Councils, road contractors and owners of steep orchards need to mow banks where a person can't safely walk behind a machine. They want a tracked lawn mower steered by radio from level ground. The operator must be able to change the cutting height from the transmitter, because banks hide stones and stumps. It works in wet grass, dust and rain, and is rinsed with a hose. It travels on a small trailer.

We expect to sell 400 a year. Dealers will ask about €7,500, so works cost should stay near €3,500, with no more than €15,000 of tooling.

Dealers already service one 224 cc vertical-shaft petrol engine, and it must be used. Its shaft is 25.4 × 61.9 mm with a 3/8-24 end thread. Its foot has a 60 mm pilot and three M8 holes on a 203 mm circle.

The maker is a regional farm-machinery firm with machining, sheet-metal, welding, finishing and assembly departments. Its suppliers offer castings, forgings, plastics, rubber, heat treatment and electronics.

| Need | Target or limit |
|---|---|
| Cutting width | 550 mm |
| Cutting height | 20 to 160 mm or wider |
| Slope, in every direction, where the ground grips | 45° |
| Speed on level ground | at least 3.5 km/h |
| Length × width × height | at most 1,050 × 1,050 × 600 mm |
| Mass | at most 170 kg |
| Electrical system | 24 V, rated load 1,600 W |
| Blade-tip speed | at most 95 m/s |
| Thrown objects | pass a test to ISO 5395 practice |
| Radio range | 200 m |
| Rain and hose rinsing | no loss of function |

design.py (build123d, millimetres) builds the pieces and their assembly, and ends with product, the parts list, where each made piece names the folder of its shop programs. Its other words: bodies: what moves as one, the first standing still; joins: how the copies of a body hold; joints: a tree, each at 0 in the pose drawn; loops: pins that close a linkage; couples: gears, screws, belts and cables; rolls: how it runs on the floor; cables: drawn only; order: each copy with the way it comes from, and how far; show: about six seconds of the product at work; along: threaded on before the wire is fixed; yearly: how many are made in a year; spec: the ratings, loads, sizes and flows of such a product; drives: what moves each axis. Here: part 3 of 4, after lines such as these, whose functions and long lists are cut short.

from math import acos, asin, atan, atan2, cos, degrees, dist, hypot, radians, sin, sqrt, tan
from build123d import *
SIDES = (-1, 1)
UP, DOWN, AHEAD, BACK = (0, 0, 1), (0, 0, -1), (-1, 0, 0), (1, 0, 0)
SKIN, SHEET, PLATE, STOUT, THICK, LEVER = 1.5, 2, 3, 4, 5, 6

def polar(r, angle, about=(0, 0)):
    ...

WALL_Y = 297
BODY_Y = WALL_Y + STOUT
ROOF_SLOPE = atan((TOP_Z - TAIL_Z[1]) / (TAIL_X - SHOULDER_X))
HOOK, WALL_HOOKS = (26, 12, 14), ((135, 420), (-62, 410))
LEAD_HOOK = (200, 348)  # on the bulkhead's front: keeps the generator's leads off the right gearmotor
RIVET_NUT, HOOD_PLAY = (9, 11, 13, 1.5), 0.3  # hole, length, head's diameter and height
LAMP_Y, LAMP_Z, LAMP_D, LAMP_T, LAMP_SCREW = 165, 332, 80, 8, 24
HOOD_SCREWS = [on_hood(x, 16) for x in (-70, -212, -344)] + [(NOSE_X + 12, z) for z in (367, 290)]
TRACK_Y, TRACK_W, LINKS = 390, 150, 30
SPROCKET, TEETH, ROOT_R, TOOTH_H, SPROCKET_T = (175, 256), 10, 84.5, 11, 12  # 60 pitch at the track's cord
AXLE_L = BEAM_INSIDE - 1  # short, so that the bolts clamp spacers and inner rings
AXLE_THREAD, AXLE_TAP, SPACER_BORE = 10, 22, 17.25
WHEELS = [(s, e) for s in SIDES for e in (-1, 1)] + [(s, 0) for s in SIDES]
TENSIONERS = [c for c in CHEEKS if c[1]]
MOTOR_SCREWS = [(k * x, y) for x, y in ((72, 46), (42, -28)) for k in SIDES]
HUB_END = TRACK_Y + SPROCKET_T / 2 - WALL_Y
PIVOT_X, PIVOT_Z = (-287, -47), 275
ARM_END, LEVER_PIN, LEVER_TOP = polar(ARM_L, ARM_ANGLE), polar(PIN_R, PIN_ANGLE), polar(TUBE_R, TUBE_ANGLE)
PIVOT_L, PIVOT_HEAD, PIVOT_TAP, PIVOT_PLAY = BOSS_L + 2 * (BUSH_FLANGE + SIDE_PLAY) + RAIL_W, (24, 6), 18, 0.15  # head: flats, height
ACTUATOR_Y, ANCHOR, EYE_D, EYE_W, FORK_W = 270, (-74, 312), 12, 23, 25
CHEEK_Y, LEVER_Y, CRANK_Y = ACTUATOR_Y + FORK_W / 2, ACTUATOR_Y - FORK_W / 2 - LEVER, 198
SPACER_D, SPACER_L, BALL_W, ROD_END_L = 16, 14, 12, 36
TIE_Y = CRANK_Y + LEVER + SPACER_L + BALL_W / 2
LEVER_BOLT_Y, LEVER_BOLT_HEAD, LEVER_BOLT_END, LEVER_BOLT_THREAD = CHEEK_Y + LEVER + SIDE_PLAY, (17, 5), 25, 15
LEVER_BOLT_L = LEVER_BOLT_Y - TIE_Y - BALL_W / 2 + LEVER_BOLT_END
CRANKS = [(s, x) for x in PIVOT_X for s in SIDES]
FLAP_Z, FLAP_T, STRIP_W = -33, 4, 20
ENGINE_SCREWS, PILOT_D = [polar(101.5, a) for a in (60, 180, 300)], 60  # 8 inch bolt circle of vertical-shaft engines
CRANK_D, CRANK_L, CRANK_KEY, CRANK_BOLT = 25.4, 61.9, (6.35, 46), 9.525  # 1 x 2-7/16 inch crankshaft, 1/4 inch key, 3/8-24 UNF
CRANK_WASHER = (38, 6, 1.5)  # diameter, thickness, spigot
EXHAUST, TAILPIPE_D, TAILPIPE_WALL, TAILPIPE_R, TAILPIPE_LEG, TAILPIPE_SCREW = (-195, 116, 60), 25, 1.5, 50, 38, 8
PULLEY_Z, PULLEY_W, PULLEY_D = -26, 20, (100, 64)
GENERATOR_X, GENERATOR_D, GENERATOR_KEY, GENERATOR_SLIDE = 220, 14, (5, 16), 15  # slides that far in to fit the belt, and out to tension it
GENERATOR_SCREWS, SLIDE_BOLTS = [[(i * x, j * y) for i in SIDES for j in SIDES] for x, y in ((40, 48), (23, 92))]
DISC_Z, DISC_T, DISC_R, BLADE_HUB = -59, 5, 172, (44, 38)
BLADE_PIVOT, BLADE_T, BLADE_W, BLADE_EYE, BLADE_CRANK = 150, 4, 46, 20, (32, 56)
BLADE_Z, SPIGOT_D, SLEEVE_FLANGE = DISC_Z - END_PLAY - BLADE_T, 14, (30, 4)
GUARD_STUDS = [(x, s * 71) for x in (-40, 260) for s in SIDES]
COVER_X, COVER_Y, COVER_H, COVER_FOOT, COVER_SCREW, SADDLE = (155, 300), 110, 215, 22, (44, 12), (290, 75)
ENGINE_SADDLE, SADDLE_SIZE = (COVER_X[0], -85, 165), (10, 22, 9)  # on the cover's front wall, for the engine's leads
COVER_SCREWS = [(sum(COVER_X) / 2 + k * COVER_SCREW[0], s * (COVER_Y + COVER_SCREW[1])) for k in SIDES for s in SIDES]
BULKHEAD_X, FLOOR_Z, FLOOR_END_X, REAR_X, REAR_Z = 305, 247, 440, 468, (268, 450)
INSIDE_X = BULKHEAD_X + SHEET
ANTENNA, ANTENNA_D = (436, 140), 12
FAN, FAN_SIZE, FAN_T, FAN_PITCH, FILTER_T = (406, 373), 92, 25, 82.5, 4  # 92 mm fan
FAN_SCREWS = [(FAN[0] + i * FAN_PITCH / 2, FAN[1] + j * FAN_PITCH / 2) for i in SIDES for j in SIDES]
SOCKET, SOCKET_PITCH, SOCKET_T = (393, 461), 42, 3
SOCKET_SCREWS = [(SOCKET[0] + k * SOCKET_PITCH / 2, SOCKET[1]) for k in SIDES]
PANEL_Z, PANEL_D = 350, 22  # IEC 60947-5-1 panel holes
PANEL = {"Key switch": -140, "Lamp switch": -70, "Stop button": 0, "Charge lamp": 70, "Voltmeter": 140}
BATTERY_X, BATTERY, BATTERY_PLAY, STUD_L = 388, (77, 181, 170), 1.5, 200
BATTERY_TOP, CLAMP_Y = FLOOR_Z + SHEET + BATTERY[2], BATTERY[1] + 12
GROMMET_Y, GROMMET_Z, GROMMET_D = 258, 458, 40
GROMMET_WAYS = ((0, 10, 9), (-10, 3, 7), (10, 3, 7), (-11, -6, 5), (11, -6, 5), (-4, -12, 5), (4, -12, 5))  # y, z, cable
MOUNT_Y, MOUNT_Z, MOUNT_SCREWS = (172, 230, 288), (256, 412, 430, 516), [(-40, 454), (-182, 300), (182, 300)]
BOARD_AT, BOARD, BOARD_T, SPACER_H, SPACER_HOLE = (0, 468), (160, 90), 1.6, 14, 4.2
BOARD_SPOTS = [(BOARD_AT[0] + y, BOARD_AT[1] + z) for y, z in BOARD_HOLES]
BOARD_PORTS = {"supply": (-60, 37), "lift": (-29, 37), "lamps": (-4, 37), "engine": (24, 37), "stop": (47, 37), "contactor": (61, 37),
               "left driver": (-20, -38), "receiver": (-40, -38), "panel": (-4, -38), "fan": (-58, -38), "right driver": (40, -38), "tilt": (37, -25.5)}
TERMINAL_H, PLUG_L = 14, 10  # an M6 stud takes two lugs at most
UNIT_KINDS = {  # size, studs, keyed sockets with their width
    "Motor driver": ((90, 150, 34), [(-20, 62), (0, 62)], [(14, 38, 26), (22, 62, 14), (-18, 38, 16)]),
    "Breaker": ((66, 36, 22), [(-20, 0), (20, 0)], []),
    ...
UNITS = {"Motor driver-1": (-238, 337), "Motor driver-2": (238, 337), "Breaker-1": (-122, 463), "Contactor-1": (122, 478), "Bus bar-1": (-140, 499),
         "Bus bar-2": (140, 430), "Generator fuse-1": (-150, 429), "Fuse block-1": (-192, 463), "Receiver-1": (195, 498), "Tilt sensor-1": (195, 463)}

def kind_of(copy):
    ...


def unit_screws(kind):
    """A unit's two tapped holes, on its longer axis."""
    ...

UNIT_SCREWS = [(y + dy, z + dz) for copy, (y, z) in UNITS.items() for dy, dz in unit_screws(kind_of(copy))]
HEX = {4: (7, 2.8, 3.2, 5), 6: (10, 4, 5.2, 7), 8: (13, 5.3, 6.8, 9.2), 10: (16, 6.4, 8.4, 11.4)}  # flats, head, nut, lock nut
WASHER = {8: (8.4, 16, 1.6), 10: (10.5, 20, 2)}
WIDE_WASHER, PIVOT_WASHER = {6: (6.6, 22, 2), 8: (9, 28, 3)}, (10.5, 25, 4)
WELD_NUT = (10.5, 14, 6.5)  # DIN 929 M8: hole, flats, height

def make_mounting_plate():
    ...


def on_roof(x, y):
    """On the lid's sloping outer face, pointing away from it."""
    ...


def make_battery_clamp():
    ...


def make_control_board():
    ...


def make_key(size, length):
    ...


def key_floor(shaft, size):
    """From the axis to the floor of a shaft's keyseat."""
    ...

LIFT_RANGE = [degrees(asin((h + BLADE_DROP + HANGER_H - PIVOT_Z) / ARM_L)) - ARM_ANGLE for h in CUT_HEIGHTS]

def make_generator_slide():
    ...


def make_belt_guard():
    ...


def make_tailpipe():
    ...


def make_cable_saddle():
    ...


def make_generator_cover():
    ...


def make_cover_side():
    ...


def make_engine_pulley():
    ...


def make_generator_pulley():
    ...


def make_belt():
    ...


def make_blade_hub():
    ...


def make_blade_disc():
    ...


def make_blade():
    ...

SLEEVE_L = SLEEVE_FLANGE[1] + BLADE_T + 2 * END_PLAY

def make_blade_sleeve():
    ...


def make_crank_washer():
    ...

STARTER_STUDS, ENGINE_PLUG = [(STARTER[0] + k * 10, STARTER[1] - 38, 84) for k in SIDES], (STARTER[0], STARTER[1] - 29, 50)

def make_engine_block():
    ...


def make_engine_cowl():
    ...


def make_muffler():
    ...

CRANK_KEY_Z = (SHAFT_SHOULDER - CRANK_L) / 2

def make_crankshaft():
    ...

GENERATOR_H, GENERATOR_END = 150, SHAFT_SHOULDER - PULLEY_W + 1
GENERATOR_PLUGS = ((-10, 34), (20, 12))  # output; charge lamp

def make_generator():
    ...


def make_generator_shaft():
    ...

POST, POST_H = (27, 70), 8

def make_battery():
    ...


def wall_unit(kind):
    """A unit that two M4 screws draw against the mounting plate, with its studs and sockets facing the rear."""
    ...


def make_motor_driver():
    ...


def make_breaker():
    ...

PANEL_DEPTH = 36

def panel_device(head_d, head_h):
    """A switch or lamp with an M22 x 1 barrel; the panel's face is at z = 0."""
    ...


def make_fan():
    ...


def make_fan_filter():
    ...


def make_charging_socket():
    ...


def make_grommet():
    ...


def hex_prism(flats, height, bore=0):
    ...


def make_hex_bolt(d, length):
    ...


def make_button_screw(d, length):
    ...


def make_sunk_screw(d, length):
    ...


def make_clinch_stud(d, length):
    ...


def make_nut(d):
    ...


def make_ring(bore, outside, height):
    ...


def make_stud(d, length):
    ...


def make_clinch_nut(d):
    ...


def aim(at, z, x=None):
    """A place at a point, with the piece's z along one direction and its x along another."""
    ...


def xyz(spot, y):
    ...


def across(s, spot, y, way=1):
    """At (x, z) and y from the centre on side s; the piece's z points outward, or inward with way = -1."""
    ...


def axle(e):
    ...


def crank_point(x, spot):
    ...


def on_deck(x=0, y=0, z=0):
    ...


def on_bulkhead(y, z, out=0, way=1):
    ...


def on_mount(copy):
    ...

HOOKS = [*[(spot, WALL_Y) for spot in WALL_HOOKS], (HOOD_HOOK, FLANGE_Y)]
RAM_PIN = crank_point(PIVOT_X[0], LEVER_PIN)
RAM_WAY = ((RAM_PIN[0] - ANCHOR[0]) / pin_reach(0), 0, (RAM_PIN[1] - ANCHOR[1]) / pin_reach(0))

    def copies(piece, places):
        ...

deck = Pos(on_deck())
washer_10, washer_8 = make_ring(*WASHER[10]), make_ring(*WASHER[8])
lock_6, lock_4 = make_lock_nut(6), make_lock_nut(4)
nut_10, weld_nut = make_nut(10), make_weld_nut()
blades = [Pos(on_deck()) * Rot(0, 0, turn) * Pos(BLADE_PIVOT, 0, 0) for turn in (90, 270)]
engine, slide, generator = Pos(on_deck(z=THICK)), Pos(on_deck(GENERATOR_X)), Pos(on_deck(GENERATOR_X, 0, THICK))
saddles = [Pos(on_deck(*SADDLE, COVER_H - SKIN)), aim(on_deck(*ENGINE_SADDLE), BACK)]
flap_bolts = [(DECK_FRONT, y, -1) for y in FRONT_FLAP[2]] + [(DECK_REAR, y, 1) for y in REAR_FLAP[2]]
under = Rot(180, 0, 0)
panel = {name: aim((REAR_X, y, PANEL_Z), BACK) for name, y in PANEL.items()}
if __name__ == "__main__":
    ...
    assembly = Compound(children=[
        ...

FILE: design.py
        *copies(make_hex_bolt(6, 20), [aim(on_deck(x + e * (FLAP_T + PLATE), y, FLAP_Z), (e, 0, 0)) for x, y, e in flap_bolts]),  # Flap bolt
        *copies(lock_6, [aim(on_deck(x - e * PLATE, y, FLAP_Z), (-e, 0, 0)) for x, y, e in flap_bolts]),  # Flap nut
        engine * make_engine_block(),  # Engine block-1
        engine * make_engine_cowl(),  # Engine cowl-1
        engine * make_muffler(),  # Engine muffler-1
        engine * make_crankshaft(),  # Engine crankshaft-1
        *copies(make_hex_bolt(8, 25), [aim(on_deck(x, y, -PLATE), DOWN) for x, y in ENGINE_SCREWS]),  # Engine bolt
        engine * Pos(EXHAUST) * make_tailpipe(),  # Tailpipe-1
        engine * Pos(EXHAUST) * Pos(-TAILPIPE_SCREW, 0, TAILPIPE_D / 2) * make_button_screw(4, 8),  # Tailpipe screw-1
        slide * make_generator_slide(),  # Generator slide-1
        generator * make_generator(),  # Generator-1
        generator * make_generator_shaft(),  # Generator shaft-1
        *copies(make_sunk_screw(6, 16), [slide * Pos(x, y) * under for x, y in GENERATOR_SCREWS]),  # Generator screw
        *copies(washer_8, [generator * Pos(x, y) for x, y in SLIDE_BOLTS]),  # Generator washer
        *copies(make_hex_bolt(8, 20), [generator * Pos(x, y, WASHER[8][2]) for x, y in SLIDE_BOLTS]),  # Generator bolt
        *copies(weld_nut, [slide * Pos(x, y, -PLATE) * under for x, y in SLIDE_BOLTS]),  # Generator nut
        slide * Pos(key_floor(GENERATOR_D, GENERATOR_KEY[0]), 0, PULLEY_Z + PULLEY_W / 2) * make_key(*GENERATOR_KEY),  # Generator key-1
        slide * Pos(0, 0, PULLEY_Z) * make_generator_pulley(),  # Generator pulley-1
        slide * Pos(0, 0, PULLEY_Z) * under * make_ring(*WIDE_WASHER[6]),  # Pulley washer-1
        slide * Pos(0, 0, PULLEY_Z - WIDE_WASHER[6][2]) * under * make_button_screw(6, 16),  # Pulley screw-1
        engine * Pos(key_floor(CRANK_D, CRANK_KEY[0]), 0, CRANK_KEY_Z) * make_key(*CRANK_KEY),  # Crank key-1
        deck * Pos(0, 0, PULLEY_Z) * make_engine_pulley(),  # Engine pulley-1
        deck * Pos(0, 0, PULLEY_Z + PULLEY_W / 2) * make_belt(),  # Belt-1
        deck * Pos(0, 0, -PLATE) * make_belt_guard(),  # Belt guard-1
        *copies(make_clinch_stud(6, 16), [aim(on_deck(x, y), DOWN) for x, y in GUARD_STUDS]),  # Guard stud
        *copies(lock_6, [aim(on_deck(x, y, -PLATE - SHEET), DOWN) for x, y in GUARD_STUDS]),  # Guard nut
        deck * make_generator_cover(),  # Generator cover-1
        *copies(make_cover_side(), [Pos(on_deck(sum(COVER_X) / 2, s * COVER_Y)) * Rot(0, 0, 90 - 90 * s) for s in SIDES]),  # Cover side
        *copies(make_button_screw(6, 12), [Pos(on_deck(x, y, SKIN)) for x, y in COVER_SCREWS]),  # Cover screw
        *copies(make_clinch_nut(6), [aim(on_deck(x, y, -PLATE), DOWN) for x, y in COVER_SCREWS]),  # Cover nut
        *copies(make_cable_saddle(), saddles),  # Cable saddle
        *copies(make_button_screw(4, 8), [saddle * Pos(0, 0, SKIN) for saddle in saddles]),  # Saddle screw
        deck * Pos(0, 0, PULLEY_Z) * under * make_blade_hub(),  # Blade hub-1
        deck * Pos(0, 0, DISC_Z) * Rot(0, 0, 90) * make_blade_disc(),  # Blade disc-1
        deck * Pos(0, 0, DISC_Z) * make_crank_washer(),  # Crank washer-1
        deck * Pos(0, 0, DISC_Z - CRANK_WASHER[1]) * under * make_hex_bolt(CRANK_BOLT, 31.75),  # Crankshaft bolt-1
        *copies(make_blade(), [blade * Pos(0, 0, BLADE_Z) for blade in blades]),  # Blade
        *copies(make_blade_sleeve(), [blade * Pos(0, 0, DISC_Z - SLEEVE_L) for blade in blades]),  # Blade sleeve
        *copies(make_sunk_screw(10, 25), [blade * Pos(0, 0, DISC_Z - SLEEVE_L) * under for blade in blades]),  # Blade bolt
        *copies(hex_prism(HEX[10][0], 10, 10), [blade * Pos(0, 0, DISC_Z + DISC_T) for blade in blades]),  # Blade nut

        *copies(make_battery(), [Pos(BATTERY_X, s * BATTERY[1] / 2, FLOOR_Z + SHEET) for s in SIDES]),  # Battery
        Pos(BATTERY_X, 0, BATTERY_TOP) * make_battery_clamp(),  # Battery clamp-1
        *copies(make_stud(6, STUD_L), [Pos(BATTERY_X, s * CLAMP_Y, FLOOR_Z - 11 + STUD_L) for s in SIDES]),  # Clamp stud
        *copies(lock_6, [aim((BATTERY_X, s * CLAMP_Y, z), way) for z, way in ((FLOOR_Z, DOWN), (BATTERY_TOP + LEVER, UP)) for s in SIDES]),  # Clamp nut
        *copies(make_nut(6), [Pos(BATTERY_X, s * CLAMP_Y, FLOOR_Z + SHEET + LEVER) for s in SIDES]),  # Stud nut
        on_bulkhead(0, 0) * make_mounting_plate(),  # Mounting plate-1
        *copies(make_button_screw(5, 10), [on_bulkhead(y, z, -SHEET, -1) for y, z in MOUNT_SCREWS]),  # Mounting screw
        *copies(make_motor_driver(), [on_mount(f"Motor driver-{k}") for k in (1, 2)]),  # Motor driver
        on_mount("Breaker-1") * make_breaker(),  # Breaker-1
        on_mount("Contactor-1") * wall_unit("Contactor"),  # Contactor-1
        *copies(wall_unit("Bus bar"), [on_mount(f"Bus bar-{k}") for k in (1, 2)]),  # Bus bar
        on_mount("Generator fuse-1") * wall_unit("Generator fuse"),  # Generator fuse-1
        on_mount("Receiver-1") * wall_unit("Receiver"),  # Receiver-1
        on_mount("Tilt sensor-1") * wall_unit("Tilt sensor"),  # Tilt sensor-1
        on_mount("Fuse block-1") * wall_unit("Fuse block"),  # Fuse block-1
        *copies(make_sunk_screw(4, 10), [on_bulkhead(y, z, 0, -1) for y, z in UNIT_SCREWS]),  # Unit screw
        on_bulkhead(*BOARD_AT, SPACER_H) * make_control_board(),  # Control board-1
        *copies(make_ring(3, SPACER_HOLE, SPACER_H), [on_bulkhead(y, z) for y, z in BOARD_SPOTS]),  # Board spacer
        *copies(make_button_screw(3, 6), [on_bulkhead(y, z, SPACER_H + BOARD_T) for y, z in BOARD_SPOTS]),  # Board screw
        *copies(make_grommet(), [on_bulkhead(s * GROMMET_Y, GROMMET_Z, -SHEET) for s in SIDES]),  # Grommet
        panel["Key switch"] * panel_device(18, 14),  # Key switch-1
        panel["Lamp switch"] * panel_device(20, 8),  # Lamp switch-1
        panel["Stop button"] * panel_device(40, 22),  # Stop button-1
        panel["Charge lamp"] * panel_device(24, 10),  # Charge lamp-1
        panel["Voltmeter"] * panel_device(28, 10),  # Voltmeter-1
        *copies(hex_prism(27, 5, PANEL_D), [place * Pos(0, 0, -SHEET) * under for place in panel.values()]),  # Panel nut
        across(-1, FAN, WALL_Y, -1) * make_fan(),  # Fan-1
        *copies(make_fan_filter(), [across(s, FAN, BODY_Y) for s in SIDES]),  # Fan filter
        *copies(make_button_screw(4, 40), [across(-1, spot, BODY_Y + FILTER_T) for spot in FAN_SCREWS]),  # Fan screw
        *copies(make_button_screw(4, 16), [across(1, spot, BODY_Y + FILTER_T) for spot in FAN_SCREWS]),  # Filter screw
        *copies(lock_4, [across(s, spot, y, -1) for s, y in ((-1, WALL_Y - FAN_T), (1, WALL_Y)) for spot in FAN_SCREWS]),  # Fan nut
        across(-1, SOCKET, BODY_Y) * make_charging_socket(),  # Charging socket-1
        *copies(make_button_screw(4, 16), [across(-1, spot, BODY_Y + SOCKET_T) for spot in SOCKET_SCREWS]),  # Socket screw
        *copies(lock_4, [across(-1, spot, WALL_Y, -1) for spot in SOCKET_SCREWS]),  # Socket nut
    ])


# ---------------------------------------------------------------- the product

GREEN, BLACK, ZINC, BLACKENED = "#55c435 paint", "black paint", "zinc steel", "blackened steel"
YELLOW_ZINC, BLACK_ZINC = "#b8a468 paint", BLACKENED
S355, WEAR_PLATE, TOUGH = "structural steel S355", "wear steel 450 HB", "alloy steel 42CrMo4"
S235, DC01, FREE_CUTTING, ALUMINIUM, BRONZE = "mild steel S235", "steel DC01", "free-cutting steel 11SMnPb30", "aluminium 6061-T6", "phosphor bronze"
SIDE = {-1: "left", 1: "right"}
WHEEL_NAMES = [f"{SIDE[s]} {('front idler', 'roller', 'rear idler')[e + 1]}" for s, e in WHEELS]
WHEEL_COPIES = [f"Idler-{k}" for k in range(1, 5)] + ["Roller-1", "Roller-2"]


def made(material, finish, *names):
    return {name: {"folder": name.lower().replace(" ", "_"), "material": material, "finish": finish} for name in names}


def standard(size, *names, finish=ZINC):
    return {name: {"bought": size, "finish": finish} for name in names}


def unit(what, finish, material, grams, *threads):
    return {"bought": what, "finish": finish, "material": material, "grams": grams, **({"threads": list(threads)} if threads else {})}


def thread(d, pitch, spot, z0, z1, male=False):
    return {"male": male, "d": d, "pitch": pitch, "from": [*spot, z0], "to": [*spot, z1]}


def mounted(kind, what, finish, material, grams):
    """A unit on the mounting plate."""
    return {kind: unit(what, finish, material, grams, *[thread(4, 0.7, spot, 0, 9) for spot in unit_screws(kind)])}


def n(name, *numbers):
    """The names of numbered copies."""
    return [f"{name}-{k}" for k in numbers]


def each(k, *names):
    """Copy k of each of several pieces."""
    return [f"{name}-{k}" for name in names]


def upto(name, count):
    return n(name, *range(1, count + 1))


GEARMOTOR = "brushless geared motor 24 V 600 W, 3000 rpm at full load and 3350 free, 30:1, with Hall sensors, spring-applied brake and keyed sockets"
ACTUATOR = "linear actuator 24 V 60 W, 1500 N, 10 mm/s, 70 mm stroke, 175 mm shut, self-locking, with end switches and a keyed socket"
ENGINE = "four-stroke petrol engine 224 cc 9 hp, vertical shaft 1 x 2-7/16 inch, governed to 2800 rpm, 24 V electric start, muffler with spark arrester"
GENERATOR = "permanent-magnet generator 28 V 1000 W with rectifier, regulator and keyed sockets"
LAMP = "LED work lamp 24 V 9 W, 80 mm, IP67, with a keyed plug"
BEARING = "sealed ball bearing 6203-2RS C3, 17 x 40 x 12"
ROD_END = "rod end SI 8, M8 female"
BARREL = thread(PANEL_D, 1, (0, 0), 0, -14, True)

# Screws without a lock nut go in with thread locker, but for those of hood, lid and control board.
pieces = {
    **made(S355, GREEN, "Left side plate", "Right side plate", "Track beam", "Beam cheek", "Gusset", "Rib", "Anchor lug", "Anchor foot"),
    **made(S235, GREEN, "Side rail", "Top rail", "Cross member", "Rear tie", "Front post", "Rear post", "Motor rail", "Beam floor", "Tension lug", "Battery frame", "Hood flange"),
    **made(DC01, GREEN, "Hood", "Hood rail", "Bulkhead", "Rear tray", "Rear lid", "Cable hook"),
    **made(S235, BLACK, "Sprocket hub", "Crank boss", "Front crank", "Rear crank", "Lift lever", "Lever cheek", "Cross tube", "Rod spacer", "Deck top",
           "Deck skirt", "Deck lug", "Deck beam", "Engine plate", "Flap strip", "Rear strip", "Blade hub", "Battery clamp"),
    **made(DC01, BLACK, "Belt guard"),
    **made(DC01, "#34363a paint", "Generator cover", "Cover side"),
    **made(S355, BLACK, "Tension bracket", "Blade disc"),
    **made(WEAR_PLATE, BLACK, "Sprocket"),
    **made(ALUMINIUM, "aluminium", "Idler", "Roller"),
    **made("aluminium 5052-H32", "aluminium", "Mounting plate"),
    **made(S235, ZINC, "Generator slide"),
    **made(FREE_CUTTING, ZINC, "Axle", "Axle spacer", "Pivot pin", "Lever bolt"),
    **made("steel C45", ZINC, "Engine pulley", "Generator pulley"),
    **made("steel C45", BLACKENED, "Blade sleeve"),
    **made(TOUGH, BLACKENED, "Blade", "Crank washer"),
    **made("stainless steel 304", "stainless steel", "Tailpipe"),
    **made(BRONZE, "bronze", "Pivot bush", "Hanger bush"),
    **made("rubber NR", "black rubber", "Flap", "Rear flap"),
    **made("FR4", "green plastic", "Control board"),
    "Bearing outer ring": unit(BEARING, "steel", "bearing steel 100Cr6", 45),
    "Bearing inner ring": unit(BEARING, "steel", "bearing steel 100Cr6", 20),
    **standard("ISO4017 M10x25", "Axle bolt", finish=YELLOW_ZINC),
    **standard("ISO4017 M10x100", "Tension bolt", finish=BLACK_ZINC), **standard("ISO4032 M10", "Bracket nut", "Tension nut", "Jam nut", finish=BLACK_ZINC),
    **standard("ISO10642 M10x25", "Blade bolt"),  # class 10.9
    **standard("ISO10642 M6x16", "Generator screw"), **standard("ISO10642 M4x10", "Unit screw"),
    **standard("ISO4017 M8x16", "Gearmotor bolt"), **standard("ISO4017 M8x20", "Generator bolt"), **standard("ISO4017 M8x25", "Engine bolt"),
    **standard("ISO4017 M6x20", "Flap bolt"), **standard("ROD M6x200", "Clamp stud"), **standard("ROD M8x200", "Tie rod"),
    **standard("ISO4762 M10x20", "Pivot screw", finish=BLACK_ZINC), **standard("ISO4762 M8x20", "Sprocket screw"), **standard("ISO4762 M8x25", "Hanger bolt", "Crank bolt"),

    **standard("ISO7380 M10x16", "Rear pivot screw", finish=BLACK_ZINC), **standard("ISO7380 M6x20", "Hood screw"), **standard("ISO7380 M6x12", "Cover screw"), **standard("ISO7380 M6x16", "Pulley screw"),
    **standard("ISO7380 M5x10", "Lid screw", "Mounting screw"), **standard("ISO7380 M4x8", "Lamp screw", "Tailpipe screw", "Saddle screw"),
    **standard("ISO7380 M4x16", "Socket screw", "Filter screw"), **standard("ISO7380 M4x40", "Fan screw"), **standard("ISO7045 M3x6", "Board screw"),
    **standard("ISO4032 M8", "Tie rod nut"), **standard("ISO4032 M6", "Stud nut"),
    **standard("ISO7040 M6", "Flap nut", "Guard nut", "Clamp nut"), **standard("ISO10511 M4", "Fan nut", "Socket nut"),
    **standard("ISO7089 M10", "Axle washer"), **standard("ISO7089 M8", "Generator washer"), **standard("DIN6799 9", "Anchor clip"),
    **standard("CLINCH M5", "Clinch nut"), **standard("CLINCH M6", "Cover nut"), **standard("STUD M6x16", "Guard stud"), **standard("STANDOFF M3x14", "Board spacer"),
    **{name: unit("weld nut DIN 929 M8", BLACK, "steel", 6, thread(8, 1.25, (0, 0), -0.9, WELD_NUT[2])) for name in ("Hanger nut", "Generator nut")},
    "Hood nut": unit("flat-head rivet nut M6, knurled", ZINC, "steel", 4, thread(6, 1, (0, 0), RIVET_NUT[3], -RIVET_NUT[1])),
    "Drain valve": unit("snap-in duckbill drain valve for an 8 mm hole", "black rubber", "rubber EPDM", 1),
    "Blade nut": unit("all-metal lock nut ISO 7042 M10, class 10", ZINC, "steel", 11, thread(10, 1.5, (0, 0), 0, 10)),
    "Anchor pin": unit("grooved clevis pin for a 12 mm eye, 34 mm grip", ZINC, "steel", 37),
    "Pivot washer": unit("heavy washer DIN 7349 for M10", ZINC, "steel", 13),
    "Sprocket washer": unit("wide washer DIN 440 for M8", ZINC, "steel", 13),
    "Pulley washer": unit("wide washer DIN 440 for M6", ZINC, "steel", 5),
    "Crankshaft bolt": unit("hexagon bolt 3/8-24 UNF x 1 1/4, grade 8", ZINC, "steel", 26, thread(CRANK_BOLT, 1.058, (0, 0), 0, -31.75, True)),
    "Sprocket key": unit("parallel key DIN 6885 A 6 x 6 x 32", "steel", "steel", 8),
    "Generator key": unit("parallel key DIN 6885 A 5 x 5 x 16", "steel", "steel", 3),
    "Crank key": unit("parallel key 1/4 inch x 46", "steel", "steel", 14),
    "Antenna nut": unit("panel nut M12 x 1", "brass", "brass", 4, thread(ANTENNA_D, 1, (0, 0), 0, 4)),
    "Antenna": unit("through-panel puck antenna 2.4 GHz, IP67, with its coaxial lead", "black plastic", "ASA", 45, thread(ANTENNA_D, 1, (0, 0), 0, -12, True)),
    "Lid seal": unit("self-adhesive EPDM foam tape 10 x 3", "black rubber", "foam", 1),
    "Cable saddle": unit("cable tie saddle with an M4 insert", "black plastic", "PA6", 2, thread(4, 0.7, (0, 0), 0, -8)),
    "Panel nut": unit("panel nut M22 x 1", "black plastic", "PA6", 2, thread(PANEL_D, 1, (0, 0), 0, 5)),
    "Rod end": unit(ROD_END, YELLOW_ZINC, "steel", 38, {"male": False, "d": 8, "pitch": 1.25, "from": [ROD_END_L, 0, 0], "to": [ROD_END_L - 20, 0, 0]}),
    "Rod end ball": unit(ROD_END, "steel", "steel", 9),
    "Track": unit("rubber track 150 x 60 x 30 links, steel corded", "#3a3b3e rubber", "rubber", 8000),
    "Belt": unit("cogged V-belt XPZ 687", "black rubber", "rubber", 45),
    # cut to size, and coated with the hood
    "Vent mesh": unit("woven steel wire cloth, 2 mm mesh", "#6fae66 paint", "steel", 280),
    "Tube plug": unit("ribbed plug for 22 x 2 tube", "black plastic", "LDPE", 2),
    "Grommet": unit("split seven-way cable grommet for a 40 mm hole", "black rubber", "rubber EPDM", 9),
    "Gearmotor case": unit(GEARMOTOR, "aluminium", "aluminium", 2250, *[thread(8, 1.25, spot, 0, -16) for spot in MOTOR_SCREWS]),
    "Gearmotor stator": unit(GEARMOTOR, "#34363a paint", "steel", 2300),
    "Gearmotor brake": unit(GEARMOTOR, "aluminium", "aluminium", 900),
    "Gearmotor shaft": unit(GEARMOTOR, "steel", "steel", 850, thread(8, 1.25, (0, 0), HUB_END - 1, HUB_END - 21)),
    "Actuator case": unit(ACTUATOR, "aluminium", "aluminium", 480),
    "Actuator motor": unit(ACTUATOR, "#7d8791 paint", "steel", 320),
    "Actuator cap": unit(ACTUATOR, "black plastic", "PA6", 15),
    "Actuator ram": unit(ACTUATOR, "stainless steel", "stainless steel 304", 180),
    "Engine block": unit(ENGINE, "aluminium", "aluminium", 11300, *[thread(8, 1.25, spot, 0, 20) for spot in ENGINE_SCREWS]),
    "Engine cowl": unit(ENGINE, "black plastic", "PA6-GF30", 2200),
    "Engine muffler": unit(ENGINE, BLACK, "steel", 900, thread(4, 0.7, (EXHAUST[0] - TAILPIPE_SCREW, EXHAUST[1]), EXHAUST[2] + 10.8, EXHAUST[2] + 7.3)),
    "Engine crankshaft": unit(ENGINE, "steel", "steel", 1260, thread(CRANK_BOLT, 1.058, (0, 0), -CRANK_L, 32 - CRANK_L)),
    "Generator": unit(GENERATOR, "aluminium", "aluminium", 2400, *[thread(6, 1, spot, 0, 16) for spot in GENERATOR_SCREWS]),
    "Generator shaft": unit(GENERATOR, "steel", "steel", 1900, thread(6, 1, (0, 0), GENERATOR_END, GENERATOR_END + 16)),
    "Lamp body": unit(LAMP, BLACK, "aluminium", 90, *[thread(4, 0.7, (k * LAMP_SCREW, 0), 0, LAMP_T - 1) for k in SIDES]),
    "Lamp lens": unit(LAMP, "#dfe3e6 plastic", "PC", 18),
    "Battery": unit("sealed lead-acid battery 6-DZF-20, 12 V 24 Ah over 20 h", "#2b2d30 plastic", "ABS", 6800),
    **mounted("Motor driver", "brushless motor driver 24 V 45 A with brake output, potted", "aluminium", "aluminium", 520),
    **mounted("Breaker", "circuit breaker 48 V 80 A", "black plastic", "PA6-GF30 V0", 110),
    **mounted("Bus bar", "bus bar 150 A with four M6 studs on an insulating base", "black plastic", "PA6-GF30 V0", 90),
    **mounted("Generator fuse", "bolt-down fuse 58 V 50 A in its holder", "black plastic", "PA6-GF30 V0", 45),
    **mounted("Fuse block", "blade fuse block 32 V with two 15 A fuses", "black plastic", "PA6-GF30 V0", 45),
    **mounted("Contactor", "DC contactor 100 A, coil 24 V 4 W", "black plastic", "PA6-GF30 V0", 300),
    **mounted("Receiver", "radio receiver 2.4 GHz 5 V 0.3 W, S.BUS with fail-safe and a coaxial socket", "black plastic", "ABS", 15),
    **mounted("Tilt sensor", "two-axis inclinometer 5 V 0.1 W, serial output, potted", "black plastic", "ABS", 30),
    "Key switch": unit("key switch 22 mm, 24 V 10 A", "chrome", "brass", 45, BARREL),
    "Lamp switch": unit("latching push switch 22 mm, 24 V 5 A", "black plastic", "PA6", 25, BARREL),
    "Stop button": unit("emergency stop button 22 mm, 24 V 5 A, latching, with an opening contact", "red plastic", "PA6", 45, BARREL),
    "Charge lamp": unit("indicator lamp 22 mm, 24 V 0.5 W", "green plastic", "PC", 18, BARREL),
    "Voltmeter": unit("digital voltmeter 22 mm, 24 V 0.3 W", "black plastic", "PC", 20, BARREL),
    "Fan": unit("fan 92 x 25, 24 V 3 W", "black plastic", "PBT-GF30", 95),
    "Fan filter": unit("filter guard for a 92 mm fan, IP54 with its mat", "#26282b plastic", "ABS", 20),
    "Charging socket": unit("charging socket 24 V 10 A with dust flap", "black plastic", "PA6", 22),
}
pieces["Axle"]["threads"] = [thread(AXLE_THREAD, 1.5, (0, 0), e * AXLE_L / 2, e * (AXLE_L / 2 - AXLE_TAP)) for e in SIDES]
pieces["Pivot pin"]["threads"] = [thread(10, 1.5, (0, 0), PIVOT_L, PIVOT_L - PIVOT_TAP)]
pieces["Lever bolt"]["threads"] = [thread(8, 1.25, (0, 0), LEVER_BOLT_L, LEVER_BOLT_L - LEVER_BOLT_THREAD, True)]
pieces["Rod spacer"]["threads"] = [thread(8, 1.25, (0, 0), -SPACER_L, LEVER - 1)]

CRANK_SET = ("Crank boss", "Rod spacer", "Rod end ball")
ACTUATOR_SET = ("Actuator case", "Actuator motor", "Actuator cap")
ENGINE_SET = ("Engine block", "Engine cowl", "Engine muffler")
GEARMOTOR_SET = ("Gearmotor case", "Gearmotor stator", "Gearmotor brake", "Gearmotor shaft")
BLADE_FIXINGS = ("Blade sleeve", "Blade bolt", "Blade nut")
bodies = {
    "frame": ["Left side plate-1"],
    "front cranks": [c for k in (1, 2) for c in each(k, *CRANK_SET, "Front crank", "Lift lever", "Lever cheek", "Lever bolt", "Tube plug")] + ["Cross tube-1", *upto("Pivot bush", 4)],
    "deck": each(1, "Deck top", "Engine plate", "Flap", "Flap strip", "Rear flap", "Rear strip", *ENGINE_SET, "Tailpipe", "Tailpipe screw", "Generator", "Generator slide",
                 "Belt", "Belt guard", "Generator cover") + upto("Cable saddle", 2) + upto("Saddle screw", 2)
    + [c for name in ("Deck lug", "Hanger bush", "Hanger bolt", "Hanger nut", "Generator screw", "Generator washer", "Generator bolt", "Generator nut",
                      "Guard stud", "Guard nut", "Cover screw", "Cover nut") for c in upto(name, 4)]
    + upto("Flap bolt", 7) + upto("Flap nut", 7) + upto("Engine bolt", 3) + upto("Cover side", 2) + upto("Deck skirt", 2) + upto("Deck beam", 2),
    "cutter": each(1, "Engine crankshaft", "Crank key", "Engine pulley", "Blade hub", "Blade disc", "Crank washer", "Crankshaft bolt") + each(1, *BLADE_FIXINGS) + each(2, *BLADE_FIXINGS),
    "generator rotor": each(1, "Generator shaft", "Generator key", "Generator pulley", "Pulley washer", "Pulley screw"),
}
PIN_AXIS = [0, -1, 0]
joints = [
    {"name": "lift", "type": "hinge", "on": "frame", "moves": "front cranks", "at": [PIVOT_X[0], 0, PIVOT_Z], "axis": PIN_AXIS, "range": LIFT_RANGE},
    {"name": "deck hanger", "type": "hinge", "on": "front cranks", "moves": "deck", "at": xyz(crank_point(PIVOT_X[0], ARM_END), 0), "axis": PIN_AXIS},
    {"name": "cutter", "type": "hinge", "on": "deck", "moves": "cutter", "at": on_deck(), "axis": DOWN},
    {"name": "generator", "type": "hinge", "on": "deck", "moves": "generator rotor", "at": on_deck(GENERATOR_X), "axis": DOWN},
]
loops = []
couples = [{"follows": "generator", "drive": "cutter", "between": ["Generator pulley-1", "Engine pulley-1"], "belt": "Belt-1"}]
drives = [
    {"joint": "cutter", "by": ["Engine block-1", "Engine crankshaft-1"], "rated": 13, "peak": 15, "speed": 2800 * 6},
    {"joint": "lift", "by": ["Actuator case-1", "Actuator ram-1"], "rated": 140, "peak": 170, "speed": 10, "brake": True},
]
# Frame, deck, cranks and hubs are MIG welded; mesh and sheet laps are spot welded.
joins = [[a, b, "weld"] for a, b in (("Rear tray-1", "Bulkhead-1"), ("Battery frame-1", "Rear tray-1"), ("Vent mesh-1", "Hood-1"), ("Engine plate-1", "Deck top-1"),
                                     ("Hood rail-1", "Hood-1"), ("Blade disc-1", "Blade hub-1"), ("Cable hook-7", "Bulkhead-1"))]
joins += [[c, "Deck top-1", "weld"] for c in upto("Deck lug", 4) + upto("Deck skirt", 2) + upto("Deck beam", 2) + upto("Generator nut", 4)]
joins += [[beam, "Engine plate-1", "weld"] for beam in upto("Deck beam", 2)]
joins += [[a, f"Deck lug-{k}", "weld"] for k in range(1, 5) for a in (f"Hanger nut-{k}", f"Deck beam-{(k + 1) // 2}")]
joins += [[c, "Deck top-1", "press"] for c in upto("Guard stud", 4) + upto("Cover nut", 4)]
joins += [["Clinch nut-1", "Bulkhead-1", "press"]] + [[nut, "Rear tray-1", "press"] for nut in n("Clinch nut", 2, 3)]
joins += [[c, "Mounting plate-1", "press"] for c in n("Clinch nut", 4, 5, 6) + upto("Board spacer", 6)]
joins += [[seal, "Rear lid-1", "glue"] for seal in upto("Lid seal", 2)]
joins += [[f"Hood nut-{k + 1}", f"Hood flange-{k // len(HOOD_SCREWS) + 1}", "crimp"] for k in range(2 * len(HOOD_SCREWS))]
joins += [[f"Pivot bush-{k + 1}", f"Crank boss-{k // 2 + 1}", "press"] for k in range(8)]
joins += [[f"Lamp lens-{k}", f"Lamp body-{k}", "glue"] for k in (1, 2)]  # sealed by the lamp's maker
joins += [[plug, "Cross tube-1", "press"] for plug in upto("Tube plug", 2)]
joins += [[copy, "Bulkhead-1", "snap"] for copy in upto("Grommet", 2)] + [[copy, "Rear tray-1", "snap"] for copy in upto("Drain valve", 2)]

for k, s in enumerate(SIDES, 1):
    side, plate = SIDE[s], f"{SIDE[s].title()} side plate-1"
    bodies |= {
        f"{side} sprocket": each(k, "Gearmotor shaft", "Sprocket key", "Sprocket hub", "Sprocket", "Sprocket washer", "Sprocket screw"),
        f"{side} rear crank": each(k + 2, *CRANK_SET) + each(k, "Rear crank", "Crank bolt") + n("Pivot bush", 2 * k + 3, 2 * k + 4),
        f"{side} tie rod": [f"Tie rod-{k}", *n("Rod end", k, k + 2), *n("Tie rod nut", k, k + 2)],
        f"{side} actuator": each(k, *ACTUATOR_SET),
        f"{side} ram": [f"Actuator ram-{k}"],
        f"blade {k}": [f"Blade-{k}"],
    }
    joints += [
        {"name": f"{side} sprocket", "type": "hinge", "on": "frame", "moves": f"{side} sprocket", "at": xyz(SPROCKET, s * TRACK_Y), "axis": PIN_AXIS},
        {"name": f"{side} rear crank", "type": "hinge", "on": "frame", "moves": f"{side} rear crank", "at": [PIVOT_X[1], s * TIE_Y, PIVOT_Z], "axis": PIN_AXIS},
        {"name": f"{side} tie rod", "type": "hinge", "on": "front cranks", "moves": f"{side} tie rod", "at": xyz(RAM_PIN, s * TIE_Y), "axis": PIN_AXIS},
        {"name": f"{side} actuator", "type": "hinge", "on": "frame", "moves": f"{side} actuator", "at": xyz(ANCHOR, s * ACTUATOR_Y), "axis": PIN_AXIS},
        {"name": f"{side} ram", "type": "slide", "on": f"{side} actuator", "moves": f"{side} ram", "at": xyz(ANCHOR, s * ACTUATOR_Y), "axis": RAM_WAY},
        {"name": f"blade {k}", "type": "hinge", "on": "cutter", "moves": f"blade {k}", "at": on_deck(0, -s * BLADE_PIVOT, BLADE_Z), "axis": DOWN},
    ]
    loops += [
        {"between": [f"{side} ram", "front cranks"], "at": xyz(RAM_PIN, s * ACTUATOR_Y), "axis": PIN_AXIS},
        {"between": [f"{side} tie rod", f"{side} rear crank"], "at": xyz(crank_point(PIVOT_X[1], LEVER_PIN), s * TIE_Y), "axis": PIN_AXIS},
        {"between": ["deck", f"{side} rear crank"], "at": xyz(crank_point(PIVOT_X[1], ARM_END), s * CRANK_Y), "axis": PIN_AXIS},
    ]
    # rated at 100 rpm; the speed is that on level ground, 4 km/h
    drives.append({"joint": f"{side} sprocket", "by": each(k, "Gearmotor case", "Gearmotor shaft"), "rated": 53, "peak": 80, "speed": 111 * 6, "brake": True})
    beam, cheek = f"Track beam-{k}", f"Beam cheek-{k}"
    joins += [[c, plate, "weld"] for c in each(k, "Side rail", "Top rail", "Front post", "Rear post", "Motor rail", "Anchor foot", "Track beam", "Beam floor", "Gusset")
              + n("Rib", 2 * k - 1, 2 * k) + n("Cable hook", k, k + 2) + each(1, "Bulkhead", "Rear tray", "Rear tie")]
    joins += [[c, beam, "weld"] for c in [cheek, f"Gusset-{k}", *n("Rib", 2 * k - 1, 2 * k)]]
    joins += [[f"Tension lug-{i}", beam if c[2] > 0 else cheek, "weld"] for i, c in enumerate(TENSIONERS, 1) if c[0] == s]
    joins += [[f"{a}-{i}", f"{b}-{j}", "weld"] for a, i, b, j in (
        ("Rear tie", 1, "Rear post", k), ("Bulkhead", 1, "Rear post", k), ("Motor rail", k, "Rear post", k), ("Motor rail", k, "Front post", k),
        ("Side rail", k, "Front post", k), ("Beam floor", k, "Beam cheek", k), ("Rod spacer", k, "Front crank", k), ("Rod spacer", k + 2, "Rear crank", k),
        ("Cross member", 1, "Side rail", k), ("Anchor foot", k, "Side rail", k), ("Anchor lug", k, "Anchor foot", k), ("Anchor lug", k + 2, "Anchor foot", k),
        ("Cable hook", k + 4, "Hood flange", k), ("Hood flange", k, "Hood", 1), ("Cover side", k, "Generator cover", 1), ("Sprocket", k, "Sprocket hub", k),
        ("Front crank", k, "Crank boss", k), ("Lift lever", k, "Crank boss", k), ("Rear crank", k, "Crank boss", k + 2),
        ("Front crank", k, "Cross tube", 1), ("Lift lever", k, "Cross tube", 1), ("Lever cheek", k, "Cross tube", 1))]

for k, ((s, e), name, copy) in enumerate(zip(WHEELS, WHEEL_NAMES, WHEEL_COPIES), 1):
    bodies[name] = [copy, *n("Bearing outer ring", 2 * k - 1, 2 * k)]
    joints.append({"name": name, "type": "hinge", "on": "frame", "moves": name, "at": xyz(axle(e), s * TRACK_Y), "axis": PIN_AXIS})
    couples.append({"follows": name, "drive": f"{SIDE[s]} sprocket", "between": [copy, f"Sprocket-{SIDES.index(s) + 1}"], "belt": f"Track-{SIDES.index(s) + 1}"})
    joins += [[ring, copy, "press"] for ring in n("Bearing outer ring", 2 * k - 1, 2 * k)]
    joins += [[ring, f"Axle-{k}", "press"] for ring in n("Bearing inner ring", 2 * k - 1, 2 * k)]


# Order of assembly

def put(names, way=None, travel=60, **more):
    step = {"put": [names] if isinstance(names, str) else names, **more}
    return {**step, "from": way, "travel": travel} if way else step


def group(name, *steps):
    return {"group": name, "steps": list(steps)}


def side_frame(k, s):
    out, inward = (0, s, 0), (0, -s, 0)
    lugs = {f: [f"Tension lug-{i}" for i, c in enumerate(TENSIONERS, 1) if c[0] == s and c[2] == f] for f in SIDES}
    return [
        group(f"cheek {k}", put(f"Beam cheek-{k}"), put(lugs[-1], inward), put(f"Beam floor-{k}", inward)),
        group(f"beam {k}", put(f"Track beam-{k}"), put(lugs[1], out), put(f"@cheek {k}", DOWN, 80)),
        group(f"rail {k}", put(f"Side rail-{k}"), put(f"Anchor foot-{k}", UP), put(n("Anchor lug", k, k + 2), UP)),
        group(f"side {k}", put(f"{SIDE[s].title()} side plate-1"), put(f"@rail {k}", inward), put(each(k, "Top rail", "Front post", "Rear post"), inward),
              put(f"Motor rail-{k}", inward), put(f"@beam {k}", out), put([f"Gusset-{k}", *n("Rib", 2 * k - 1, 2 * k)], out, 150), put(n("Cable hook", k, k + 2), inward)),
    ]


def wheel_steps(k, s, e):
    inner, outer = 2 * k - 1, 2 * k
    steps = [
        group(f"wheel {k}", put(WHEEL_COPIES[k - 1]), put(each(inner, "Bearing outer ring", "Bearing inner ring"), (0, -s, 0)), put(f"Axle-{k}", (0, s, 0), 90),
              put(each(outer, "Bearing outer ring", "Bearing inner ring"), (0, s, 0)), put(f"Axle spacer-{inner}", (0, -s, 0)), put(f"Axle spacer-{outer}", (0, s, 0))),
        put(f"@wheel {k}", DOWN, 120),
    ]
    for i, f in ((inner, -1), (outer, 1)):
        if e:
            steps += [group(f"tensioner {i}", put(f"Tension bracket-{i}"), put(f"Tension bolt-{i}", (e, 0, 0), 130), put(f"Bracket nut-{i}", (-e, 0, 0), 110),
                            put(f"Tension nut-{i}", (-e, 0, 0))),
                      put(f"@tensioner {i}", (e, 0, 0), 200), put(f"Jam nut-{i}", (-e, 0, 0), 40)]
        steps += [put(f"Axle washer-{i}", (0, s * f, 0), 40), put(f"Axle bolt-{i}", (0, s * f, 0), 60)]
    return steps


def bushes(boss, s):
    return [put(f"Pivot bush-{2 * boss - 1}", (0, -s, 0), 30), put(f"Pivot bush-{2 * boss}", (0, s, 0), 30)]


def rear_crank_steps(k, s):
    """The tie rod is bolted to its rear crank on the bench, and goes in with it."""
    out = (0, s, 0)
    return [
        group(f"tie rod {k}", put(f"Tie rod-{k}"), put(f"Tie rod nut-{k}", AHEAD, 40), put(f"Tie rod nut-{k + 2}", BACK, 40),
              put(each(k, "Rod end", "Rod end ball"), AHEAD, 40), put(each(k + 2, "Rod end", "Rod end ball"), BACK, 40)),
        group(f"rear crank {k}", put(f"Rear crank-{k}"), put(each(k + 2, "Crank boss", "Rod spacer"), out, 90), *bushes(k + 2, s),
              put(f"Hanger bush-{k + 2}", out, 20), put(f"@tie rod {k}", out), put(f"Crank bolt-{k}", out)),
        put(f"@rear crank {k}", path=[[12, 0, 0], [0, 0, 90], [0, -s * 30, 0], [0, 0, 220]]),
    ]


def lift_steps(k, s):
    out = (0, s, 0)
    return [
        put(n("Hanger bolt", k, k + 2), out, 130),  # the front one through the window, the rear one through its access hole
        put(each(k, *ACTUATOR_SET, "Actuator ram"), path=[[0, 0, 70], [0, -s * 30, 0], [0, 0, 200]]),
        put(f"Anchor pin-{k}", path=[[0, -s * 43, 0], [-40, 0, 0], [0, -s * 36, 0], [0, 0, 260]]), put(f"Anchor clip-{k}", UP, 40),
        put(f"Lever bolt-{k}", out, 120),
    ]


def drive_steps(k, s):
    out = (0, s, 0)
    return [
        group(f"gearmotor {k}", put(each(k, *GEARMOTOR_SET)), put(f"Sprocket key-{k}", (-s, 0, 0), 30)),
        put(f"@gearmotor {k}", path=[[0, -s * 130, 0], [0, 0, 330]]),
        put(n("Gearmotor bolt", *range(4 * k - 3, 4 * k + 1)), out),
        group(f"sprocket {k}", put(f"Sprocket hub-{k}"), put(f"Sprocket-{k}", out)),
        put(f"@sprocket {k}", out, 120), put(f"Sprocket washer-{k}", out, 80), put(f"Sprocket screw-{k}", out, 80),
    ]


LEFT, RIGHT = (0, -1, 0), (0, 1, 0)
order = [
    *side_frame(1, -1), *side_frame(2, 1),
    group("bulkhead", put("Bulkhead-1"), put("Cable hook-7", AHEAD), put("Clinch nut-1", BACK, 20)),
    group("rear housing", put("Rear tray-1"), put(n("Clinch nut", 2, 3), AHEAD, 20), put("Battery frame-1", UP, 200), put("@bulkhead", AHEAD)),
    put("@side 1"), put("@rear housing", RIGHT), put(each(1, "Cross member", "Rear tie"), RIGHT), put("@side 2", RIGHT),
    *[step for k, (s, e) in enumerate(WHEELS, 1) for step in wheel_steps(k, s, e)],
    group("electrics", put("Mounting plate-1"), put(n("Clinch nut", 4, 5, 6), BACK, 20), put(upto("Board spacer", 6), AHEAD, 20),
          put(list(UNITS), BACK), put(upto("Unit screw", len(UNIT_SCREWS)), AHEAD, 30), put("Control board-1", BACK), put(upto("Board screw", 6), BACK, 20)),
    put("@electrics", path=[[6, 0, 0], [0, 0, 280]]), put(upto("Mounting screw", 3), AHEAD, 30), put(upto("Grommet", 2), AHEAD, 20), put(upto("Drain valve", 2), UP, 40),
    put([f"{name}-1" for name in PANEL], BACK), put(upto("Panel nut", len(PANEL)), AHEAD, 45),
    put("Fan-1", path=[[0, 30, 0], [0, 0, 220]]), put(each(1, "Fan filter", "Charging socket"), LEFT),
    put(upto("Fan screw", 4) + upto("Socket screw", 2), LEFT), put(upto("Fan nut", 4) + upto("Socket nut", 2), RIGHT, 14),
    put("Fan filter-2", RIGHT), put(upto("Filter screw", 4), RIGHT), put(n("Fan nut", 5, 6, 7, 8), LEFT, 30),
    put(upto("Clamp stud", 2), UP, 300), put(upto("Stud nut", 2), UP, 280), put(n("Clamp nut", 1, 2), DOWN, 40),
    put("Battery-1", UP, 280), put("Battery-2", UP, 280), put("Battery clamp-1", UP, 120), put(n("Clamp nut", 3, 4), UP, 120),
    *[step for k, s in enumerate(SIDES, 1) for step in drive_steps(k, s)],
    group("front cranks", put("Cross tube-1"),
          *[step for k, s in enumerate(SIDES, 1) for step in (put(f"Front crank-{k}", (0, s, 0), 110), put(each(k, "Crank boss", "Rod spacer"), (0, s, 0), 110),
                                                              put(f"Lift lever-{k}", (0, s, 0)), put(f"Lever cheek-{k}", (0, s, 0)),
                                                              put(f"Tube plug-{k}", (0, s, 0), 20), put(f"Hanger bush-{k}", (0, s, 0), 20))],
          *bushes(1, -1), *bushes(2, 1)),
    put("@front cranks", UP, 280), *rear_crank_steps(1, -1), *rear_crank_steps(2, 1),
    *[step for k, s in enumerate(SIDES, 1) for step in (put(n("Pivot pin", k, k + 2), (0, -s, 0), 120), put(f"Pivot washer-{k}", (0, s, 0)),
                                                        put(each(k, "Pivot screw", "Rear pivot screw"), (0, s, 0)))],
    group("cutter", put("Blade hub-1"), put("Blade disc-1", DOWN), put(upto("Blade", 2), DOWN), put(upto("Blade sleeve", 2), DOWN),
          put(upto("Blade bolt", 2), DOWN), put(upto("Blade nut", 2), UP)),
    group("generator cover", put("Generator cover-1"), put("Cover side-1", LEFT), put("Cover side-2", RIGHT), put("Cable saddle-1", DOWN), put("Saddle screw-1", UP),
          put("Cable saddle-2", AHEAD), put("Saddle screw-2", BACK)),
    group("generator", put("Generator slide-1"), put(each(1, "Generator", "Generator shaft"), UP), put(upto("Generator screw", 4), DOWN)),
    group("engine", put(each(1, *ENGINE_SET, "Engine crankshaft")), put("Tailpipe-1", AHEAD), put("Tailpipe screw-1", UP, 100)),
    *[group(f"lug {k}", put(f"Deck lug-{k}"), put(f"Hanger nut-{k}", (0, -s, 0), 20)) for k, (s, _) in enumerate(CRANKS, 1)],
    group("deck", put("Deck top-1"), put(upto("Guard stud", 4), UP, 30), put(upto("Cover nut", 4) + upto("Generator nut", 4), DOWN, 30), put(upto("Deck skirt", 2), DOWN, 100),
          *[put(f"@lug {k}", UP) for k in range(1, 5)], put(upto("Deck beam", 2), UP), put("Engine plate-1", UP),
          put("Flap-1", AHEAD), put("Flap strip-1", AHEAD), put(upto("Flap bolt", 5), AHEAD), put(upto("Flap nut", 5), BACK, 30),
          put("Rear flap-1", BACK), put("Rear strip-1", BACK), put(n("Flap bolt", 6, 7), BACK), put(n("Flap nut", 6, 7), AHEAD, 20),
          put("@generator", UP, 120), put(upto("Generator washer", 4), UP), put(upto("Generator bolt", 4), UP),
          put("@engine", UP, 200), put(upto("Engine bolt", 3), DOWN, 100),
          put(each(1, "Crank key", "Generator key"), BACK, 20), put(each(1, "Engine pulley", "Generator pulley"), DOWN, 100),
          put("Pulley washer-1", DOWN, 80), put("Pulley screw-1", DOWN, 80),
          put("Belt-1", in_place="wound"),  # endless: laid on with the generator slid in, which is then drawn back
          put("Belt guard-1", DOWN, 100), put(upto("Guard nut", 4), DOWN, 100),
          put("@generator cover", UP, 260), put(upto("Cover screw", 4), UP),
          put("@cutter", DOWN, 80), put("Crank washer-1", DOWN), put("Crankshaft bolt-1", DOWN)),
    put("@deck", DOWN, 480),
    *lift_steps(1, -1), *lift_steps(2, 1),
    put(upto("Track", 2), in_place="wound"),  # endless: lifted on from the side with the idlers slid in, which are then set and tightened
    *[group(f"flange {k}", put(f"Hood flange-{k}"), put(n("Hood nut", *range(5 * k - 4, 5 * k + 1)), (0, s, 0), 20), put(f"Cable hook-{k + 4}", (0, -s, 0))) for k, s in enumerate(SIDES, 1)],
    group("hood", put("Hood-1"), put("Vent mesh-1", (0.5, 0, -1)), put("Hood rail-1", DOWN), put("@flange 1", LEFT), put("@flange 2", RIGHT),
          *[put(each(k, "Lamp body", "Lamp lens"), AHEAD) for k in (1, 2)], put(upto("Lamp screw", 4), BACK, 30)),
    put("@hood", UP, 280), put(n("Hood screw", *range(1, 6)), LEFT), put(n("Hood screw", *range(6, 11)), RIGHT),
    group("lid", put("Rear lid-1"), put(upto("Lid seal", 2), DOWN), put("Antenna-1", (sin(ROOF_SLOPE), 0, cos(ROOF_SLOPE))), put("Antenna nut-1", (-sin(ROOF_SLOPE), 0, -cos(ROOF_SLOPE)), 20)),
    put("@lid", UP, 130), put("Lid screw-1", AHEAD, 20), put(n("Lid screw", 2, 3), BACK, 20),
]


# Wiring

def cable(d, colour, *way):
    """A cable through points on the frame, or (body, point) on what moves. Thin ones have several cores in one sheath."""
    stops = [p if isinstance(p[0], str) else ("frame", p) for p in way]
    spots = [Vector(p) for _, p in stops]
    legs = [(b - a).normalized() for a, b in zip(spots, spots[1:])]
    headings = [(a + b).normalized() for a, b in zip(legs[:1] + legs, legs + legs[-1:])]
    return {"d": d, "finish": f"{colour} rubber", "through": [[body, [round(v, 1) for v in p], [round(v, 3) for v in h]] for (body, _), p, h in zip(stops, spots, headings)]}


def rise(point, height, x=0, y=0):
    """A terminal and the straight bit of cable that leaves it."""
    return [point, (point[0] + x, point[1] + y, point[2] + height)]


def post(k):
    """The four battery posts from left to right: plus, minus, plus, minus."""
    return BATTERY_X + POST[0], SIDES[k // 2] * BATTERY[1] / 2 + SIDES[k % 2] * POST[1], BATTERY_TOP + POST_H


def terminal(copy, spot, height):
    (y, z), depth = UNITS[copy], UNIT_KINDS[kind_of(copy)][0][2]
    return rise((INSIDE_X + PLATE + depth + height, y + spot[0], z + spot[1]), 0, x=6)


def stud(copy, k):
    return terminal(copy, UNIT_KINDS[kind_of(copy)][1][k], TERMINAL_H)


def socket(copy, k=0):
    return terminal(copy, UNIT_KINDS[kind_of(copy)][2][k], PLUG_L)


def port(name, shift=0):
    """A wire's way out of a keyed plug on the control board."""
    across_board, up_board = BOARD_PORTS[name]
    return rise((INSIDE_X + SPACER_H + BOARD_T + (12 if up_board > 0 else 7), BOARD_AT[0] + across_board + shift, BOARD_AT[1] + up_board), 0, x=6)


def u_turn(start, end):
    """From one lead that points to the rear, round a half circle, into another."""
    (xa, *a), (xb, *b) = start[-1], end[-1]
    x, r = max(xa, xb) + 1, dist(a, b) / 2
    arc = [(x + r * sin(radians(turn)), *[p + (q - p) * (1 - cos(radians(turn))) / 2 for p, q in zip(a, b)]) for turn in range(0, 181, 30)]
    return [*start, *arc, *end[::-1]]


def panel_lead(name):
    x, y = REAR_X - PANEL_DEPTH + 6, PANEL[name]
    return [(x, y, PANEL_Z + PANEL_D / 2 - 1.5), (x, y, PANEL_Z + 35), (x, y, BATTERY_TOP + 8), (x - 12, y, BATTERY_TOP + 30)]


def grommet(s, way):
    """Straight forward through one of the ways of the grommet on side s."""
    y, z, _ = GROMMET_WAYS[way]
    return [(BULKHEAD_X + x, s * (GROMMET_Y + y), GROMMET_Z + z) for x in (20, 8, -5, -14)]


def hook(s, k, layer=0, out=0):
    """Forward through a cable hook, to which the cable is tied."""
    (x, z), y = HOOKS[k]
    return [(x + run, s * (y - HOOK[0] / 2 + out), z + 6 + 5.5 * layer) for run in (10, -10)]


def engine_loop(out, layer):
    """Slack for the deck's travel: tied in the left wall's rear hook, it arches ahead of the gearmotor and over the crank, down to the cover's saddle."""
    (x, y, z), (_, length, height), up = ENGINE_SADDLE, SADDLE_SIZE, 5.5 * layer
    return [*hook(-1, 0, layer, out - 3), (92, -276 - out, 430 + up), (62 - out, -258 - out, 440 + up), (43 - out, -215, 460 + up),
            (48 - out, -165, 472 + up), (70 - out, -128 + out, 466 + up), (93 + up, -98 + out, 438 + up),
            *moving("deck", *[on_deck(x - height - 10 + up, y + out, z + run) for run in (length / 2, -length / 2)])]


def generator_loop(out, y):
    """Slack for the deck's travel: tied in the bulkhead's hook, it hangs behind the generator's cover, and is tied again under the cover's top."""
    plug_x, plug_z = GENERATOR_X + 35 + PLUG_L, THICK + GENERATOR_H - 12
    tied = [(BULKHEAD_X - HOOK[0] / 2 - 2.5 + 0.65 * out, LEAD_HOOK[0] + run, LEAD_HOOK[1] + 12 - out / 2) for run in (14 + 0.8 * out, -10)]
    return [(260, 243 + 1.5 * out, 451), (248, 225 + 1.5 * out, 418), *tied, (278 + out / 2, 162, 326 - out), (290, 122 - out, 354 - out),
            *moving("deck", on_deck(310, 96 - out / 2, 184 - out), on_deck(SADDLE[0] + 4, SADDLE[1] - 13, 193 - out), on_deck(304, y + 20, 172 - out),
                    on_deck(plug_x + 26, y + 4, plug_z + 4), *rise(on_deck(plug_x, y, plug_z), 0, x=6)[::-1])]


def on_engine(x, y, z):
    return on_deck(x, y, THICK + z)


def moving(body, *spots):
    return [(body, p) for p in spots]


# Rails. 24 V (22 to 28.9) from two 12 V 24 Ah blocks in series. An 80 A breaker feeds the plus bar; all returns meet on the minus bar.
#   The generator (36 A) charges through its own 50 A fuse on the battery's side of the breaker. So the battery always takes what the motors return,
#     and an open breaker leaves the board dead: the contactor drops, the brakes close and K5 earths the magneto.
#   24 V drive, 60 A and 90 A for seconds: plus bar - contactor - two drivers (45 A each), on 10 mm2. Each driver feeds its motor's three phases (4 mm2),
#     and its Hall sensors and spring-applied brake by a second cable; speed, direction and brake release come from J7 and J8.
#   24 V starter, 60 A for seconds: plus bar - the engine's starter solenoid, with its own return, on 10 mm2.
#   The fuse block beside the breaker protects the two thin leads (2.5 mm2, 15 A each): one to the key switch, one from the charging socket (10 A).
#   24 V control, 7 A: key switch - J1 - 10 A fuse F1. K1 and K2 reverse both actuators (2.5 A each, J2); K3 feeds the lamps (0.75 A, J3);
#     K4 the starter solenoid and K5 the magneto's earth (J4); J6 the contactor's coil; J11 the fan; J10 voltmeter and lamp switch.
#   The stop button (J5) opens the feed of every coil: the contactor drops, the brakes close and the engine stops.
#   5 V, 0.5 A from U1: processor, receiver (J9) with its aerial outside the lid, and tilt sensor (J13). Nose uphill, the drives are ramped gently and
#     climb no further from 30 degrees; from 55 degrees in any direction the magneto is earthed. The generator's regulator lights the charge lamp.
# Heavy leads end in ring lugs, two to a stud at most, under rubber boots; all others in keyed plugs.
BREAKER_IN, BREAKER_OUT = (stud("Breaker-1", k) for k in (0, 1))
CONTACTOR_IN, CONTACTOR_OUT = (stud("Contactor-1", k) for k in (0, 1))
PLUS, MINUS = ([stud(f"Bus bar-{bar}", k) for k in range(4)] for bar in (1, 2))
FUSES = [socket("Fuse block-1", k) for k in range(3)]
cables = [
    cable(7, "red", *rise(post(0), 8), (406, -156, 454), (382, -146, 463), *BREAKER_IN[::-1]),
    cable(7, "black", post(1), *[(post(1)[0], *polar(post(2)[1] + 2, turn, (0, BATTERY_TOP + 32))) for turn in range(210, -31, -30)], post(2)),
    cable(7, "black", *rise(post(3), 8), (406, 159, 454), (384, 156, 463), (359, 152, 453), MINUS[2][0]),
    cable(7, "red", *u_turn(stud("Generator fuse-1", 0), BREAKER_IN)),
    cable(7, "red", *u_turn(BREAKER_OUT, PLUS[2])),
    cable(7, "red", *PLUS[3], (370, -105, 498), (394, -60, 494), (394, 55, 492), (376, 97, 487), *CONTACTOR_IN[::-1]),
    cable(7, "red", *CONTACTOR_OUT, (378, 150, 484), (400, 190, 458), (396, 214, 420), (376, 218, 401), *stud("Motor driver-2", 0)[::-1]),
    cable(7, "red", *CONTACTOR_OUT, (380, 130, 486), (404, 85, 485), (406, -150, 482), (408, -232, 455), (398, -254, 418), (378, -258, 401), *stud("Motor driver-1", 0)[::-1]),
    cable(7, "black", *MINUS[3], (364, 175, 436), (390, 208, 448), (404, 231, 424), (384, 238, 402), *stud("Motor driver-2", 1)[::-1]),
    cable(7, "black", *MINUS[0], (364, 105, 434), (384, 65, 440), (388, -140, 440), (398, -212, 442), (400, -234, 420), (380, -238, 401), *stud("Motor driver-1", 1)[::-1]),
    cable(5, "red", *u_turn(PLUS[1], FUSES[0])),
    cable(3.5, "red", *FUSES[1], (385, -180, 468), *panel_lead("Key switch")[::-1]),
    cable(3.5, "red", *panel_lead("Key switch"), (400, -105, 470), (365, -66, 502), *port("supply", -2.5)[::-1]),
    cable(3.5, "black", *MINUS[1], (364, 122, 440), (376, 70, 472), (374, -30, 496), (358, -54, 504), *port("supply", 2.5)[::-1]),
    cable(5, "black", *panel_lead("Stop button"), (398, 24, 474), (364, 44, 502), *port("stop")[::-1]),
    cable(4, "black", *u_turn(port("contactor"), socket("Contactor-1"))),
    cable(3, "black", *panel_lead("Voltmeter"), (400, 70, 455), (358, 6, 434), *port("panel", 3)[::-1]),
    cable(3, "black", *panel_lead("Lamp switch"), (400, -45, 452), (358, -12, 434), *port("panel", -3)[::-1]),
    cable(3, "black", *port("receiver"), (354, -30, 436), (362, 60, 455), (366, 160, 494), (356, 181, 498), *socket("Receiver-1")[::-1]),
    cable(3, "black", *port("tilt"), (354, 48, 445), (364, 150, 456), (358, 190, 462), *socket("Tilt sensor-1")[::-1]),
    cable(3, "black", *socket("Receiver-1", 1), (368, 202, 492), (396, 180, 456), (410, 149, 452), *[tuple((on_roof(*ANTENNA) * Pos(0, 0, -z)).position) for z in (20, 12)]),
    cable(3, "black", *port("fan"), (354, -70, 432), (364, -190, 438), (396, -226, 432), (FAN[0] + 8, -240, 390), (FAN[0] + 4, -258, FAN[1] + 2), (FAN[0], FAN_T - WALL_Y - 1, FAN[1])),
    cable(3.5, "red", (SOCKET[0], 26 - BODY_Y, SOCKET[1] + 4), (SOCKET[0], -250, 466), (372, -216, 460), *FUSES[2][::-1]),
    cable(3.5, "black", (SOCKET[0], 26 - BODY_Y, SOCKET[1] - 4), (SOCKET[0], -250, 457), (398, -150, 448), (398, 80, 448), (368, 126, 434), *MINUS[1][::-1]),
    # to the engine and the generator
    cable(7, "black", *u_turn(PLUS[0], grommet(-1, 1)[1::-1]), *grommet(-1, 1)[2:], (260, -252, 458), (200, -272, 440), *engine_loop(-4, 1),
          *moving("deck", on_engine(126, -108, 118), on_engine(80, -130, 106), *rise(on_engine(*STARTER_STUDS[0]), 8, x=8)[::-1])),
    cable(7, "black", *MINUS[0], (366, 102, 442), (386, 55, 464), (386, -200, 474), (366, -258, 464), *grommet(-1, 2), (200, -279, 445), *engine_loop(4, 1),
          *moving("deck", on_engine(135, -95, 112), on_engine(110, -122, 90), *rise(on_engine(*STARTER_STUDS[1]), 0, x=10)[::-1])),
    cable(5, "black", *port("engine"), (360, 14, 506), (374, -40, 510), (374, -190, 508), (358, -240, 464), *grommet(-1, 3), (260, -253, 452), (200, -273, 432), *engine_loop(0, 0),
          *moving("deck", on_engine(126, -110, 127), on_engine(104, -152, 98), on_engine(80, -166, 68), on_engine(65, -154, 53), *rise(on_engine(ENGINE_PLUG[0], ENGINE_PLUG[1] - PLUG_L, ENGINE_PLUG[2]), 0, y=-6)[::-1])),
    cable(7, "black", *stud("Generator fuse-1", 1), (366, -124, 436), (380, -70, 454), (380, 190, 470), (362, 240, 463), *grommet(1, 1), *generator_loop(0, GENERATOR_PLUGS[0][0] + 8)),
    cable(7, "black", *MINUS[3], (364, 176, 438), (382, 214, 460), (364, 256, 463), *grommet(1, 2), *generator_loop(10, GENERATOR_PLUGS[0][0] - 8)),
    cable(5, "black", *panel_lead("Charge lamp"), (416, 110, 464), (410, 200, 462), (372, 244, 454), *grommet(1, 3), *generator_loop(-8, GENERATOR_PLUGS[1][0])),
]
